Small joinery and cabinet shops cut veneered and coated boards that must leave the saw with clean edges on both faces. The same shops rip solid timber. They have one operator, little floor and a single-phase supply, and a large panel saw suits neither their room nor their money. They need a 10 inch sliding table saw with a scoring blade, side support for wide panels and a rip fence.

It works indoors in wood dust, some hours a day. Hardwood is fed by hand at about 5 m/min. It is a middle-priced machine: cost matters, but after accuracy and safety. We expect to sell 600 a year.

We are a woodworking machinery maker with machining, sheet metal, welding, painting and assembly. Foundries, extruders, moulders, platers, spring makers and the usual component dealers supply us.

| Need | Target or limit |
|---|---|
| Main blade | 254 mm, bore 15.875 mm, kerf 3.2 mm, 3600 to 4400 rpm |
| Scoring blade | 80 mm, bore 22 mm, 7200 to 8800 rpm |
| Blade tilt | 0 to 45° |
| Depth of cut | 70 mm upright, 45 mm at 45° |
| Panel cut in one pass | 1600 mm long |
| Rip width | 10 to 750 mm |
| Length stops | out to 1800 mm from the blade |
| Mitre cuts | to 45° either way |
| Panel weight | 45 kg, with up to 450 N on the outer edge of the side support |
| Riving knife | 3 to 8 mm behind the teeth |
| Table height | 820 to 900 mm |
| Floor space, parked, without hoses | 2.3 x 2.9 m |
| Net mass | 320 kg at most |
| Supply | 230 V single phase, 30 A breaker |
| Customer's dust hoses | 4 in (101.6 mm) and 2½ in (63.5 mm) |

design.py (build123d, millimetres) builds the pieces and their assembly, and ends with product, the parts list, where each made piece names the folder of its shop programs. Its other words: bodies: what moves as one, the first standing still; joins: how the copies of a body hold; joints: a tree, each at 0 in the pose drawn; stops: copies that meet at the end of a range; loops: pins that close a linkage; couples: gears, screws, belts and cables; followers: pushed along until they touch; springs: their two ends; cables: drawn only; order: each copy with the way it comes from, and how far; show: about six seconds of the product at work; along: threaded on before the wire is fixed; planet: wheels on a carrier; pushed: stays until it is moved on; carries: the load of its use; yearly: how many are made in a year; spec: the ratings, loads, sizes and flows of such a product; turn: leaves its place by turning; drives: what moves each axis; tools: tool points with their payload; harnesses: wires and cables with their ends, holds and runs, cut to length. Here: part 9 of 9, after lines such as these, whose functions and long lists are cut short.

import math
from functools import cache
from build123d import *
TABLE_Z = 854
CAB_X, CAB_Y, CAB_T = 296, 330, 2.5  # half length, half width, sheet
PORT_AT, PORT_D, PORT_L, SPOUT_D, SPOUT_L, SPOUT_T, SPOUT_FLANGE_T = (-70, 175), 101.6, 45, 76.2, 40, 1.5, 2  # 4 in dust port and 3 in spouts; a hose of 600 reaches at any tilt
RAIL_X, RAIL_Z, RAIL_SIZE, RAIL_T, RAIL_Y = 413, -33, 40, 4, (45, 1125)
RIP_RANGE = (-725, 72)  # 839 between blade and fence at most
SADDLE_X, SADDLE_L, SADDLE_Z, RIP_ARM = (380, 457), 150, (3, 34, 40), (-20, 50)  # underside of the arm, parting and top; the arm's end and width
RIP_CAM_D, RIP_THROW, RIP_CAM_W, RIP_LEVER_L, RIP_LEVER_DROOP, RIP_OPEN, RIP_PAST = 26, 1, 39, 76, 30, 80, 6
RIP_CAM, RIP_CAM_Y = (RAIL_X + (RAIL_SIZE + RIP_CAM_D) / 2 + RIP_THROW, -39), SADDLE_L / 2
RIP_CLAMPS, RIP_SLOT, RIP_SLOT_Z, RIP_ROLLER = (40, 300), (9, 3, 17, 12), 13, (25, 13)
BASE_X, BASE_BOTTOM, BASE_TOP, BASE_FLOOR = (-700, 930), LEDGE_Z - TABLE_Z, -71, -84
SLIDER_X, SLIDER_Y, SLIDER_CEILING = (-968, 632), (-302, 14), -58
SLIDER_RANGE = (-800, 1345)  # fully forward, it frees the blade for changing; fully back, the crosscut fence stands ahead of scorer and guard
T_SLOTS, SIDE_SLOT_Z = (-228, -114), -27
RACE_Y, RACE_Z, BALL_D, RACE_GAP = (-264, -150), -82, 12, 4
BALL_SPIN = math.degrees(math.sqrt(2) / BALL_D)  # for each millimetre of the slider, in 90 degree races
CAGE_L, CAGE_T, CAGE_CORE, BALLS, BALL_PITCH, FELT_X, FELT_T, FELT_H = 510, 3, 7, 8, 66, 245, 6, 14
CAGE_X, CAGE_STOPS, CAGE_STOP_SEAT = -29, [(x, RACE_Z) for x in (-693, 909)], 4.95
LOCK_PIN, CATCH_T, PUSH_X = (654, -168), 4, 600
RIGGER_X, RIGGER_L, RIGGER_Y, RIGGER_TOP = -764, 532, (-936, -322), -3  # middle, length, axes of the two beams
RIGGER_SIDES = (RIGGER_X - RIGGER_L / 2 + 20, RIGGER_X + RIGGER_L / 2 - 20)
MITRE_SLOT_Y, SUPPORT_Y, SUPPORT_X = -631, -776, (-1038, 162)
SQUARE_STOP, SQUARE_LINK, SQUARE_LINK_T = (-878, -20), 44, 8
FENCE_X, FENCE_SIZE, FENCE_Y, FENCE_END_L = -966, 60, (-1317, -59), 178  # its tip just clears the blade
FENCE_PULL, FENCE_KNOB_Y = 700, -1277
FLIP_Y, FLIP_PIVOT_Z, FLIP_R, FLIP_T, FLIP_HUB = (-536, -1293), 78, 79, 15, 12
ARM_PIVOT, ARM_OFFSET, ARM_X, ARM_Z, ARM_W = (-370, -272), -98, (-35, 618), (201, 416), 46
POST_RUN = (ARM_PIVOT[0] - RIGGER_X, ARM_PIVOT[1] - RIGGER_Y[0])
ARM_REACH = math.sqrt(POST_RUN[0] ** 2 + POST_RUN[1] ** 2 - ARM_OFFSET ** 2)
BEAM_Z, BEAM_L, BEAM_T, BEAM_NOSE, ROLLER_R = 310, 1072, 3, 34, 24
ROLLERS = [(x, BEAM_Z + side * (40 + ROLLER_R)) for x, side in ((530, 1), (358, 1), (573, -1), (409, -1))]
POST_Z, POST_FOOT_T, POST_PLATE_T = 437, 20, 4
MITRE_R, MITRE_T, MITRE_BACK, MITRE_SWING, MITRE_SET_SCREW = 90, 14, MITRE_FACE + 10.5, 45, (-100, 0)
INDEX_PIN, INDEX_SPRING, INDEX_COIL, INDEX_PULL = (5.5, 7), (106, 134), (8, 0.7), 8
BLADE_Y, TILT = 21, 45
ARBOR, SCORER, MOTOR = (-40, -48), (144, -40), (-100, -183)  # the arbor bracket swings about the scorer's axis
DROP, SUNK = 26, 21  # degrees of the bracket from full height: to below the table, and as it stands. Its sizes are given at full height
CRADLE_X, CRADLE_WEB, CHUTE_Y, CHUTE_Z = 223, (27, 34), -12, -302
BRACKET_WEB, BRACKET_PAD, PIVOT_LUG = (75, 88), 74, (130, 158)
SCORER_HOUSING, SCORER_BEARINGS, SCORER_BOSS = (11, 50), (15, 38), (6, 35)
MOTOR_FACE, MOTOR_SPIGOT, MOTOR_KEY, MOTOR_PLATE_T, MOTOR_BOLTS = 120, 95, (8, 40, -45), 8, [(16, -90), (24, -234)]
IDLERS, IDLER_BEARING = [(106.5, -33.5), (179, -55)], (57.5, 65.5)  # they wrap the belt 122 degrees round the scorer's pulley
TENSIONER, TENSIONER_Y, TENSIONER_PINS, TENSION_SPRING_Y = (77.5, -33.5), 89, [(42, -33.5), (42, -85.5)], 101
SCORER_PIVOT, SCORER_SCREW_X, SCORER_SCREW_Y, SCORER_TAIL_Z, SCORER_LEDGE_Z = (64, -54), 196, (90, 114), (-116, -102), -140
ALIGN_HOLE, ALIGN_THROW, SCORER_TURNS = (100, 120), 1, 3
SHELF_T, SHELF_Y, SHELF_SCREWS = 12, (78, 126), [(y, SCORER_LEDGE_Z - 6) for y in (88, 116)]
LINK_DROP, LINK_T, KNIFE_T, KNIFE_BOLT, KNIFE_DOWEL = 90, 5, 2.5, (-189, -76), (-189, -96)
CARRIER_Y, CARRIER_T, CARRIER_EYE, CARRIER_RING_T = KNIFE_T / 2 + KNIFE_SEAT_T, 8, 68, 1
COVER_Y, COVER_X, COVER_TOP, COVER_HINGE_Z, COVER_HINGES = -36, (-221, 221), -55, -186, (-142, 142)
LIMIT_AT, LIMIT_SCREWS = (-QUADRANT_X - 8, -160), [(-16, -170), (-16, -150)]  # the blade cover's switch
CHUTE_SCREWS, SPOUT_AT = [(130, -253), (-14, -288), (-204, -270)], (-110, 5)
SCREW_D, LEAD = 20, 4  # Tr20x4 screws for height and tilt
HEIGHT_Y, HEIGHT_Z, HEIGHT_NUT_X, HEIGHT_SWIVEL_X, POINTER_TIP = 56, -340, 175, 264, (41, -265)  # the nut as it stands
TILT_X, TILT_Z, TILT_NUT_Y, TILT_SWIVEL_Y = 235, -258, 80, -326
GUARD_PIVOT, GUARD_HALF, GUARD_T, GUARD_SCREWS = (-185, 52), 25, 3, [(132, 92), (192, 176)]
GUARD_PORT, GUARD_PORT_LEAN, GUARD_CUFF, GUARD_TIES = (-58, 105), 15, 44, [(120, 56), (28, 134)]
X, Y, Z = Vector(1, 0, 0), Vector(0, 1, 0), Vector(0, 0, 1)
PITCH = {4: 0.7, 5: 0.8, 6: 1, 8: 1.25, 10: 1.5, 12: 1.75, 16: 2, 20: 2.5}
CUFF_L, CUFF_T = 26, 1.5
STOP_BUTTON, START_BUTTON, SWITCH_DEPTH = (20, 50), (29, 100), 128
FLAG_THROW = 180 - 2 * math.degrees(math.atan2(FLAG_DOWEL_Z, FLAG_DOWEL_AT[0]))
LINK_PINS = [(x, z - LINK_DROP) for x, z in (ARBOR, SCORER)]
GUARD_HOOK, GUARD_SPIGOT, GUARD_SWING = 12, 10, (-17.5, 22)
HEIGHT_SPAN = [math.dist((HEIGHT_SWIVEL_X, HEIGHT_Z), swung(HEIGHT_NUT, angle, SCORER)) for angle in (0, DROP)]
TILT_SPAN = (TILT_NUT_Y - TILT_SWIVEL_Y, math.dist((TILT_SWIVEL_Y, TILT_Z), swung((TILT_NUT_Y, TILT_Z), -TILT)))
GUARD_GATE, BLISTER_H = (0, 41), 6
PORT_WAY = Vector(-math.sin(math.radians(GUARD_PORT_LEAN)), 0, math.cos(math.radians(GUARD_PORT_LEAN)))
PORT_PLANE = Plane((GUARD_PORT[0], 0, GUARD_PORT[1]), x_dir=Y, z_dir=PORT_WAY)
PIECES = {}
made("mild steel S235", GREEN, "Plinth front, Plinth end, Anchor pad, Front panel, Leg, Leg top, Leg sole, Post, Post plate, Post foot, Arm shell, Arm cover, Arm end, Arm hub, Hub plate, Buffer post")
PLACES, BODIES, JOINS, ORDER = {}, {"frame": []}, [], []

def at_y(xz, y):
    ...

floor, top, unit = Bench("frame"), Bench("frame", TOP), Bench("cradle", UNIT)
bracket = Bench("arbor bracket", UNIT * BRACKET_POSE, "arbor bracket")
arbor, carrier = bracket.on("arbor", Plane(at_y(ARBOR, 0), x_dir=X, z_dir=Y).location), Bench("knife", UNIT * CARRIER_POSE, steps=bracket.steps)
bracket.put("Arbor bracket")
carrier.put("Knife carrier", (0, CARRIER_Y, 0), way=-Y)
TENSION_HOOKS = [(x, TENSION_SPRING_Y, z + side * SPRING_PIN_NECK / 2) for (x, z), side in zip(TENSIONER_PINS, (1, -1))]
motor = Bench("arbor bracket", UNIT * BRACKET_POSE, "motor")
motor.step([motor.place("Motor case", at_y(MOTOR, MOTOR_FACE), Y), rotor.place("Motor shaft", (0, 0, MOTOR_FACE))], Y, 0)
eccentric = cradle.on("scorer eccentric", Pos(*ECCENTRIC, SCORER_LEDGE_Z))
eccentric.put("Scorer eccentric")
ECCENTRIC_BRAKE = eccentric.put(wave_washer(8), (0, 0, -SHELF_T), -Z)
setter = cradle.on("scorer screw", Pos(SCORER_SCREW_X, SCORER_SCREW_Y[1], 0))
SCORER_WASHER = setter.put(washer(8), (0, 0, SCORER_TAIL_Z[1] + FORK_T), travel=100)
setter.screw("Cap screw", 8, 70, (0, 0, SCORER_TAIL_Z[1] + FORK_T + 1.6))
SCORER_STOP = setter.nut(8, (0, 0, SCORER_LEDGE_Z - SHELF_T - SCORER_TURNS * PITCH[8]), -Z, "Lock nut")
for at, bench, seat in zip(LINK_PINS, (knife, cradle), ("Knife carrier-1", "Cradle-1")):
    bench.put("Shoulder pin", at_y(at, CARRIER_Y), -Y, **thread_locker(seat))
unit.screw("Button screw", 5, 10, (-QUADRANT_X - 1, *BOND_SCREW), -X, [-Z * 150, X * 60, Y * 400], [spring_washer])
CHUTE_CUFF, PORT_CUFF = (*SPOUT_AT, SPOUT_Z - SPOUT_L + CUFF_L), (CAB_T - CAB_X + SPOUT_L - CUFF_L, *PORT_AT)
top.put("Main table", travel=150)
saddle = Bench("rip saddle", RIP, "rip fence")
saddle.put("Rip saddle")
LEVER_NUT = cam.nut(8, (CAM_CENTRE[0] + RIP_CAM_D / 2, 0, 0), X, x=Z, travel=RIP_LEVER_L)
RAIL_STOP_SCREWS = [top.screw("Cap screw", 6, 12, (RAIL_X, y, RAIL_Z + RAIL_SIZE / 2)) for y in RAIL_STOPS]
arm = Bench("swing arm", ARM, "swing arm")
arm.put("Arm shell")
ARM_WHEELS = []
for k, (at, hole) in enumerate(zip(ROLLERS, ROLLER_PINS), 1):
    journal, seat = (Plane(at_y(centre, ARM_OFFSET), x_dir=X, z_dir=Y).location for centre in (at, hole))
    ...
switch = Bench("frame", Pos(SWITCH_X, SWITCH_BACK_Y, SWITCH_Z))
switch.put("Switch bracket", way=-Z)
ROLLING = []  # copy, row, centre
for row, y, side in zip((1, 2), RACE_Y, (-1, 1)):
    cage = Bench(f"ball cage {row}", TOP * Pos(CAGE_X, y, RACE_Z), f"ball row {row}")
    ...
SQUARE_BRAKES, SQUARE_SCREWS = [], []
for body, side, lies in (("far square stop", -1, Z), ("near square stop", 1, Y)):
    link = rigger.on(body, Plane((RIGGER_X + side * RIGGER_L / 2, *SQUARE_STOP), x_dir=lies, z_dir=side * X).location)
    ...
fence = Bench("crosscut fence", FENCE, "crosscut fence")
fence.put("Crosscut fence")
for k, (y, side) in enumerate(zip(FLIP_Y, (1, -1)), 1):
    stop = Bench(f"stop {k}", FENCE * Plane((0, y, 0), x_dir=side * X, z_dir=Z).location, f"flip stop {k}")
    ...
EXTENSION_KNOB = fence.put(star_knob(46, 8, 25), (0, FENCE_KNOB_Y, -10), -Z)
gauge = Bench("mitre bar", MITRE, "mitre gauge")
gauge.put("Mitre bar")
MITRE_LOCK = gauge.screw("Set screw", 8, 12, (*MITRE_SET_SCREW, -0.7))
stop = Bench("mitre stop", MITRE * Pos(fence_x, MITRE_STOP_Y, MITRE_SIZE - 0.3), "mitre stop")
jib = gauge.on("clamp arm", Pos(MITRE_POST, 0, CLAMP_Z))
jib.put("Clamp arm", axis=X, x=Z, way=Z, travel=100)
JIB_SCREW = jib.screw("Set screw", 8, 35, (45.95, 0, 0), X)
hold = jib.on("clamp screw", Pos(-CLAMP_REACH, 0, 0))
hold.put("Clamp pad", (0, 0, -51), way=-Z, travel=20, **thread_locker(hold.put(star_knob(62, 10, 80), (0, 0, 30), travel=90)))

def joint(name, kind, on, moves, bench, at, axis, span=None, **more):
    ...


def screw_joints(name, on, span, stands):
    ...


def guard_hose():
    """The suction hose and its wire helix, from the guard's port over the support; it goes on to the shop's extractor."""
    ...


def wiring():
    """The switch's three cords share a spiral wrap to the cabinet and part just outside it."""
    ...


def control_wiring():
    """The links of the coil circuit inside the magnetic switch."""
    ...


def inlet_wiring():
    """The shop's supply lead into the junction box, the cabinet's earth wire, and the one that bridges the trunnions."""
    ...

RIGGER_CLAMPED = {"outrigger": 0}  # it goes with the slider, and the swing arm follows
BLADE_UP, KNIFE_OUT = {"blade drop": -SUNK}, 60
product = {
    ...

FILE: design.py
    "pieces": PIECES,
    "bodies": BODIES,
    "joins": JOINS,
    "order": ORDER,
    "joints": [
        joint("tilt", "hinge", "frame", "cradle", unit, (0, 0, 0), -X, (0, TILT), holds_by=["Tilt screw-1", "Swivel nut-1"]),
        *screw_joints("tilt", "frame", TILT_SPAN, TILT_SPAN[0]),
        joint("blade drop", "hinge", "cradle", "arbor bracket", unit, at_y(SCORER, PIVOT_LUG[0]), -Y, (-SUNK, DROP - SUNK), holds_by=["Height screw-1", "Swivel nut-2"]),
        *screw_joints("height", "cradle", HEIGHT_SPAN, HEIGHT_SWIVEL_X - HEIGHT_NUT_X),
        joint("motor", "hinge", "arbor bracket", "motor", bracket, at_y(MOTOR, MOTOR_FACE), Y),
        joint("arbor", "hinge", "arbor bracket", "arbor", bracket, at_y(ARBOR, 40), Y),
        joint("tensioner", "hinge", "arbor bracket", "tensioner", bracket, at_y(TENSIONER, TENSIONER_Y + LINK_T / 2), Y, (-9.8, 9.8)),
        *(joint(f"idler {k}", "hinge", holder, f"idler {k}", bracket, at_y(at, sum(IDLER_BEARING) / 2), Y) for k, at, holder in zip((1, 2), IDLERS, ("tensioner", "arbor bracket"))),
        joint("scorer screw", "screw", "cradle", "scorer screw", setter, (0, 0, SCORER_LEDGE_Z), Z, (0, 360 * SCORER_TURNS), pitch=PITCH[8]),
        joint("scorer align", "hinge", "cradle", "scorer eccentric", eccentric, (0, 0, -SHELF_T / 2), Z, holds_by=[ECCENTRIC_BRAKE, "Scorer shelf-1"]),
        joint("scorer arm", "turn-slide", "cradle", "scorer arm", unit, at_y(SCORER_PIVOT, sum(SCORER_BOSS) / 2), -Y, {"slide": (-ALIGN_THROW, ALIGN_THROW), "turn": (-1, 2)}),
        joint("scorer", "hinge", "scorer arm", "scorer", unit, at_y(SCORER, 30), Y),
        joint("knife", "hinge", "arbor bracket", "knife", bracket, at_y(ARBOR, CARRIER_Y + CARRIER_T / 2), Y),
        joint("knife link", "hinge", "cradle", "knife link", unit, at_y(LINK_PINS[1], CARRIER_Y - LINK_T / 2), -Y),
        joint("knife lift", "slide", "knife", "riving knife", carrier, at_y(KNIFE_BOLT, 0), Z, (0, KNIFE_OUT), comes_out=True, holds_by=["Knife clamp-1", "Riving knife-1"]),
        joint("guard", "hinge", "riving knife", "guard", unit, at_y(GUARD_PIVOT, 0), -Y, GUARD_SWING, after=BLADE_UP, holds_by=["Guard right-1", "Riving knife-1"]),  # its nose is set down on the work
        joint("blade cover", "hinge", "cradle", "blade cover", unit, (0, COVER_Y - 3, COVER_HINGE_Z), X, (0, 50), after={**RIGGER_CLAMPED, "slider": SLIDER_RANGE[0]}, holds_by=["Hinge fixed leaf-1", "Hinge moving leaf-1"]),
        joint("cover switch", "slide", "cradle", "cover switch", unit, at_y(LIMIT_AT, -20), -Y, (-2, 3)),
        joint("slider", "slide", "frame", "slider", top, (CAGE_X, sum(RACE_Y) / 2, RACE_Z), X, SLIDER_RANGE, after=RIGGER_CLAMPED),
        *(joint(f"ball cage {k}", "slide", "frame", f"ball cage {k}", top, (CAGE_X, y, RACE_Z), X, [end / 2 for end in SLIDER_RANGE]) for k, y in enumerate(RACE_Y, 1)),
        *(joint(f"ball {k}", "hinge", f"ball cage {row}", f"ball {k}", top, at, Z) for k, (_, row, at) in enumerate(ROLLING, 1)),
        joint("slider lock", "slide", "slider", "slider lock", top, (*LOCK_PIN, SLIDER_CEILING), -Z, (0, 10), after={**RIGGER_CLAMPED, "slider": BASE_X[1] - SLIDER_X[1]}, holds_by=["Lock body-1", "Lock pin-1"]),
        joint("outrigger", "slide", "slider", "outrigger", top, (RIGGER_X, SLIDER_Y[0] + 2, SIDE_SLOT_Z), X, (0, 950), comes_out=True, holds_by=["Outrigger bar-1", "Sliding table-1"]),  # set back, it shortens the stroke that the arm allows
        joint("support bar", "slide", "outrigger", "support bar", top, (RIGGER_SIDES[1], SUPPORT_Y, RIGGER_TOP - 34), X, (-660, 0), comes_out=True, holds_by=["Side beam-2", "Support bar-1"]),
        joint("swing arm", "hinge", "frame", "swing arm", arm, (0, 0, BEAM_Z), Z),
        joint("arm beam", "slide", "swing arm", "arm beam", arm, (ROLLERS[3][0], ARM_OFFSET, BEAM_Z), X, [math.sqrt(run ** 2 + POST_RUN[1] ** 2 - ARM_OFFSET ** 2) - ARM_REACH for run in (0, POST_RUN[0] - SLIDER_RANGE[0])]),
        *(joint(f"arm roller {k}", "hinge", "swing arm", f"arm roller {k}", arm, at_y(at, ARM_OFFSET), Y) for k, at in enumerate(ROLLERS, 1)),
        joint("fence angle", "hinge", "outrigger", "crosscut fence", fence, (0, RIGGER_Y[1], 0), Z, (0, 45), holds_by=["Fence washer-1", "Cross beam-1"]),  # for the other hand it is moved to the second pivot hole

        joint("fence clamp", "slide", "outrigger", "fence clamp", fence, (0, MITRE_SLOT_Y, RIGGER_TOP - 20), X, (0, RIGGER_Y[1] - MITRE_SLOT_Y)),
        joint("fence extension", "slide", "crosscut fence", "fence extension", fence, (0, FENCE_Y[0], FENCE_SIZE / 2), -Y, (0, FENCE_PULL), comes_out=True, holds_by=[EXTENSION_KNOB, "Extension bar-1"]),
        *(joint(f"stop {k}", "slide", "crosscut fence", f"stop {k}", fence, (0, y, FENCE_SIZE), Y, span, comes_out=True, holds_by=[f"Stop block-{k}", "Crosscut fence-1"]) for k, y, span in zip((1, 2), FLIP_Y, ((-537, 400), (-180, 537)))),
        *(joint(f"flip {k}", "hinge", f"stop {k}", f"flip {k}", fence, (0, y, FLIP_PIVOT_Z), -Y, (0, 180)) for k, y in enumerate(FLIP_Y, 1)),
        *(joint(body, "hinge", "outrigger", body, top, (RIGGER_X + side * RIGGER_L / 2, *SQUARE_STOP), side * X, span, holds_by=[brake, f"Square link-{k}"])
          for k, body, side, span, brake in zip((1, 2), ("far square stop", "near square stop"), (-1, 1), ((-55, 112), (-22, 145)), SQUARE_BRAKES)),
        joint("rip lock", "hinge", "rip saddle", "rip lock", saddle, at_y(RIP_CAM, RIP_CAM_Y), -Y, (0, RIP_OPEN), holds_by=["Rip cam-1", "Rip rail-1"]),
        joint("rip width", "slide", "frame", "rip saddle", saddle, (RAIL_X, SADDLE_L / 2, RAIL_Z), Y, RIP_RANGE, after={"rip lock": RIP_OPEN}, holds_by=["Rip cam-1", "Rip rail-1"]),
        joint("rip roller", "hinge", "rip saddle", "rip roller", saddle, (RIP_ARM[0] - LINK_T / 2, *RIP_ROLLER), X),
        joint("rip fence", "slide", "rip saddle", "rip fence", saddle, (sum(RIP_CLAMPS) / 2, -6, RIP_SLOT_Z), X, (0, 400), comes_out=True, holds_by=["Rip clamp bar-1", "Rip fence-1"]),
        joint("mitre slide", "slide", "slider", "mitre bar", gauge, (0, 0, -8), X, (-1200, 0), comes_out=True, holds_by=[MITRE_LOCK, "Sliding table-1"]),
        joint("mitre angle", "hinge", "mitre bar", "mitre head", gauge, (0, 0, 0), Z, (-MITRE_SWING, MITRE_SWING), after={"index pin": INDEX_PULL}, holds_by=["Clamp post-1", "Mitre head-1"]),
        joint("index pin", "slide", "mitre bar", "index pin", gauge, (INDEX_SPRING[0], *INDEX_PIN), X, (0, INDEX_PULL)),
        joint("mitre stop", "slide", "mitre head", "mitre stop", stop, (0, 0, 0), Y, (-70, 307), comes_out=True, holds_by=["Mitre stop block-1", "Mitre fence-1"]),
        joint("mitre flag", "hinge", "mitre stop", "mitre flag", stop, (-20, 0, 16), X, (0, FLAG_THROW), holds_by="hand"),
        joint("clamp arm", "slide", "mitre bar", "clamp arm", jib, (0, 0, 0), Z, (-61, 53), holds_by=[JIB_SCREW, "Clamp post-1"]),
        joint("clamp screw", "screw", "clamp arm", "clamp screw", hold, (0, 0, 0), Z, (-5040, 7440), pitch=PITCH[10]),
        *(joint(name, "slide", "frame", name, switch, at_y(at, -SWITCH_DEPTH), Y, (0, 4)) for name, at in (("stop button", STOP_BUTTON), ("start button", START_BUTTON))),
    ],
    "loops": [
        {"between": ["tilt nut", "cradle"], "at": unit.point(TILT_X - 24, TILT_NUT_Y, TILT_Z), "axis": X},
        {"between": ["height nut", "arbor bracket"], "at": unit.point(HEIGHT_NUT_X, HEIGHT_Y + 24, HEIGHT_Z), "axis": Y},
        {"between": ["knife link", "knife"], "at": carrier.point(*at_y(LINK_PINS[0], CARRIER_Y - LINK_T / 2)), "axis": Y},
        {"between": ["arm beam", "outrigger"], "at": (RIGGER_X, RIGGER_Y[0], POST_Z + 10), "axis": Z},
        {"between": ["crosscut fence", "fence clamp"], "at": fence.point(0, MITRE_SLOT_Y, 2), "axis": Z, "type": "slot", "along": Y},
    ],
    "couples": [
        {"follows": "arbor", "drive": "motor", "between": ["Arbor pulley-1", "Motor pulley-1"], "belt": "Vee belt-1"},
        {"follows": "scorer", "drive": "motor", "between": ["Scorer pulley-1", "Motor pulley-1"], "belt": "Flat belt-1", "crossed": True},
        *({"follows": f"idler {k}", "drive": "motor", "between": [f"Idler-{k}", "Motor pulley-1"], "belt": "Flat belt-1"} for k in (1, 2)),
        *({"follows": f"{name} wheel", "drive": f"{name} nut", "ratio": -360 / LEAD, "between": [f"{name.capitalize()} screw-1", f"Swivel nut-{k}"]} for k, name in enumerate(("tilt", "height"), 1)),
        *({"follows": f"ball cage {row}", "drive": "slider", "ratio": 0.5, "between": [ball, f"Base race-{2 * row}"], "friction": True, "planet": True} for ball, row, _ in ROLLING[::BALLS]),
        *({"follows": f"ball {k}", "drive": "slider", "ratio": BALL_SPIN if row == 1 else -BALL_SPIN, "between": [ball, f"Slider race-{2 * row}"], "friction": True, "planet": True} for k, (ball, row, _) in enumerate(ROLLING, 1)),
        *({"follows": f"arm roller {k}", "drive": "arm beam", "between": [wheel, "Arm beam-1"], "friction": True} for k, wheel in enumerate(ARM_WHEELS, 1)),
    ],
    "followers": [
        {"joint": "scorer arm.turn", "between": ["Scorer fork-1", SCORER_WASHER], "toward": 1},
        {"joint": "scorer arm.slide", "between": ["Scorer fork-1", "Scorer eccentric-1"], "pushed": True},
        {"joint": "cover switch", "between": ["Limit plunger-1", "Blade cover-1"], "toward": 1},
    ],
    "springs": [
        {"copy": "Scorer spring-1", "from": ["cradle", setter.point(0, 0, SCORER_LEDGE_Z)], "to": ["scorer arm", setter.point(0, 0, SCORER_TAIL_Z[0])]},
        {"copy": "Index spring-1", "from": ["mitre bar", gauge.point(INDEX_SPRING[1], *INDEX_PIN)], "to": ["index pin", gauge.point(INDEX_SPRING[0], *INDEX_PIN)]},
        {"copy": "Tension spring-1", "from": ["arbor bracket", bracket.point(*TENSION_HOOKS[1])], "to": ["tensioner", bracket.point(*TENSION_HOOKS[0])]},
    ],
    # Supply: 230 V single phase, 19 A, from a 30 A breaker to the junction box, and by 3 x AWG10 to the contactor.
    # Motor: 3.7 kW, from the overload relay by 3 x AWG10; its earth core meets the supply's on the rail's earth terminals.
    # Control, 230 V 0.1 A: L, fuse, overload contact, stop button, blade cover switch, start button beside the holding contact, coil, N.
    "harnesses": [wiring(), *control_wiring(), *inlet_wiring()],
    "cables": [
        *guard_hose(),
        {"d": 79, "finish": "black rubber", "through": [["cradle", unit.point(*CHUTE_CUFF) - Z * CUFF_L, -Z], ["frame", Vector(PORT_CUFF) + X * CUFF_L, -X]]},  # 3 in hose from the chute to the dust port
    ],
    "stops": [
        {"joint": "tilt", "at": 0, "between": ["Swivel nut-1", "Stop nut-2"]},
        {"joint": "tilt", "at": TILT, "between": ["Swivel nut-1", "Stop nut-1"]},
        {"joint": "blade drop", "at": -SUNK, "between": ["Swivel nut-2", "Stop nut-4"]},
        {"joint": "blade drop", "at": DROP - SUNK, "between": ["Swivel nut-2", "Stop nut-3"]},
        {"joint": "scorer screw", "at": 360 * SCORER_TURNS, "between": [SCORER_STOP, "Scorer shelf-1"]},
        *({"joint": "slider", "at": at, "between": [f"Stop dog-{k}", f"End buffer-{k}"]} for k, at in enumerate(SLIDER_RANGE, 1)),

        {"joint": "rip lock", "at": 0, "between": [LEVER_NUT, "Rip keeper-1"]},
        {"joint": "fence angle", "at": 0, "between": ["Crosscut fence-1", SQUARE_SCREWS[0]]},
        *({"joint": "rip width", "at": at, "between": ["Rip saddle-1", screw]} for at, screw in zip(RIP_RANGE, RAIL_STOP_SCREWS)),
        *({"joint": "mitre flag", "at": at, "between": ["Dowel 4x10-1", "Mitre stop block-1"]} for at in (0, FLAG_THROW)),
        {"joint": "blade cover", "at": 0, "between": ["Blade cover-1", "Cradle-1"]},
    ],
    "drives": [{"joint": "motor", "by": ["Motor case-1", "Motor shaft-1"], "rated": 10.2, "peak": 25, "speed": 3450 * 6, "brake": False}],
    "tools": [{"on": "Sliding table-1", "at": (RIGGER_X, T_SLOTS[0], TABLE_Z), "payload_kg": 50}],  # a full sheet of 19 mm board
    "carries": [{"on": ["Sliding table-1", "Support bar-1"], "newtons": 500}],
    "show": [
        {"move": {**RIGGER_CLAMPED, **BLADE_UP}, "seconds": 0.8},
        {"move": {**RIGGER_CLAMPED, "slider": SLIDER_RANGE[1], "guard": -12}, "seconds": 1.2},
        {"move": {**RIGGER_CLAMPED, "slider": SLIDER_RANGE[0], "motor": 2880}, "seconds": 2.2, "steady": True},
        {"move": {**RIGGER_CLAMPED, "slider": 0, "tilt": TILT, "rip lock": RIP_OPEN}, "seconds": 1.2},
        {"move": {"rip width": -400, "tilt": 0, "guard": 0}, "seconds": 1},
        {"move": {"blade drop": -5, "rip lock": 0, "fence angle": 30}, "seconds": 0.8},
    ],
    "spec": {
        "grams": 242000,  # net mass; the machine holds no oil
        "volts": 230,
        "watts": 3700,
        "flows": [  # the dust collector draws air through the guard, and through the chute and its hose
            {"of": "air", "in": unit.point(GUARD_PORT[0], 12, GUARD_GATE[1] + 10), "out": unit.point(*(PORT_PLANE.origin + PORT_WAY * 65)), "bore": 40},
            {"of": "air", "in": unit.point(*SPOUT_AT, CHUTE_Z + 20), "out": (-CAB_X - PORT_L + 5, *PORT_AT), "bore": 35}],
        "size": [2045, 2625, None],
        "mates": [["Arbor-1", "wheel arbor 15.875"], ["Scorer spindle-1", "saw arbor 22"], ["Dust port-1", "hose spigot 101.6"], ["Sliding table-1", "mitre slot 15.9 x 12.7"],
                  ["Motor case-1", "IEC 90 B14 motor", motor.point(*at_y(MOTOR, MOTOR_FACE)), -Y], ["Arbor-1", "shaft seat 6004"], ["Arbor bracket-1", "housing seat 6004"], ["Scorer spindle-1", "shaft seat 6002"], ["Scorer arm-1", "housing seat 6002"],
                  ["Hub plate-1", "housing seat 6204"], ["Arbor-1", "keyed shaft 20"], ["Arbor pulley-1", "keyed hub 20"], ["Scorer pulley-1", "keyed hub 15"], ["Motor pulley-1", "keyed hub 24"]],
        "work": [{"drive": "slider", "by": "arm", "out": "slider", "travel": SLIDER_RANGE[1] - SLIDER_RANGE[0], "newtons": 100},
                 {"drive": "motor", "by": "motor", "out": "arbor", "newtons": 8000, "rated": 10200}],
        "loads": [{"on": "Main table-1", "newtons": 1000, "way": -Z}, {"on": "Outer beam-1", "newtons": 500, "way": -Z}, {"joint": "arbor", "newton_metres": 8.8}],
    },
}
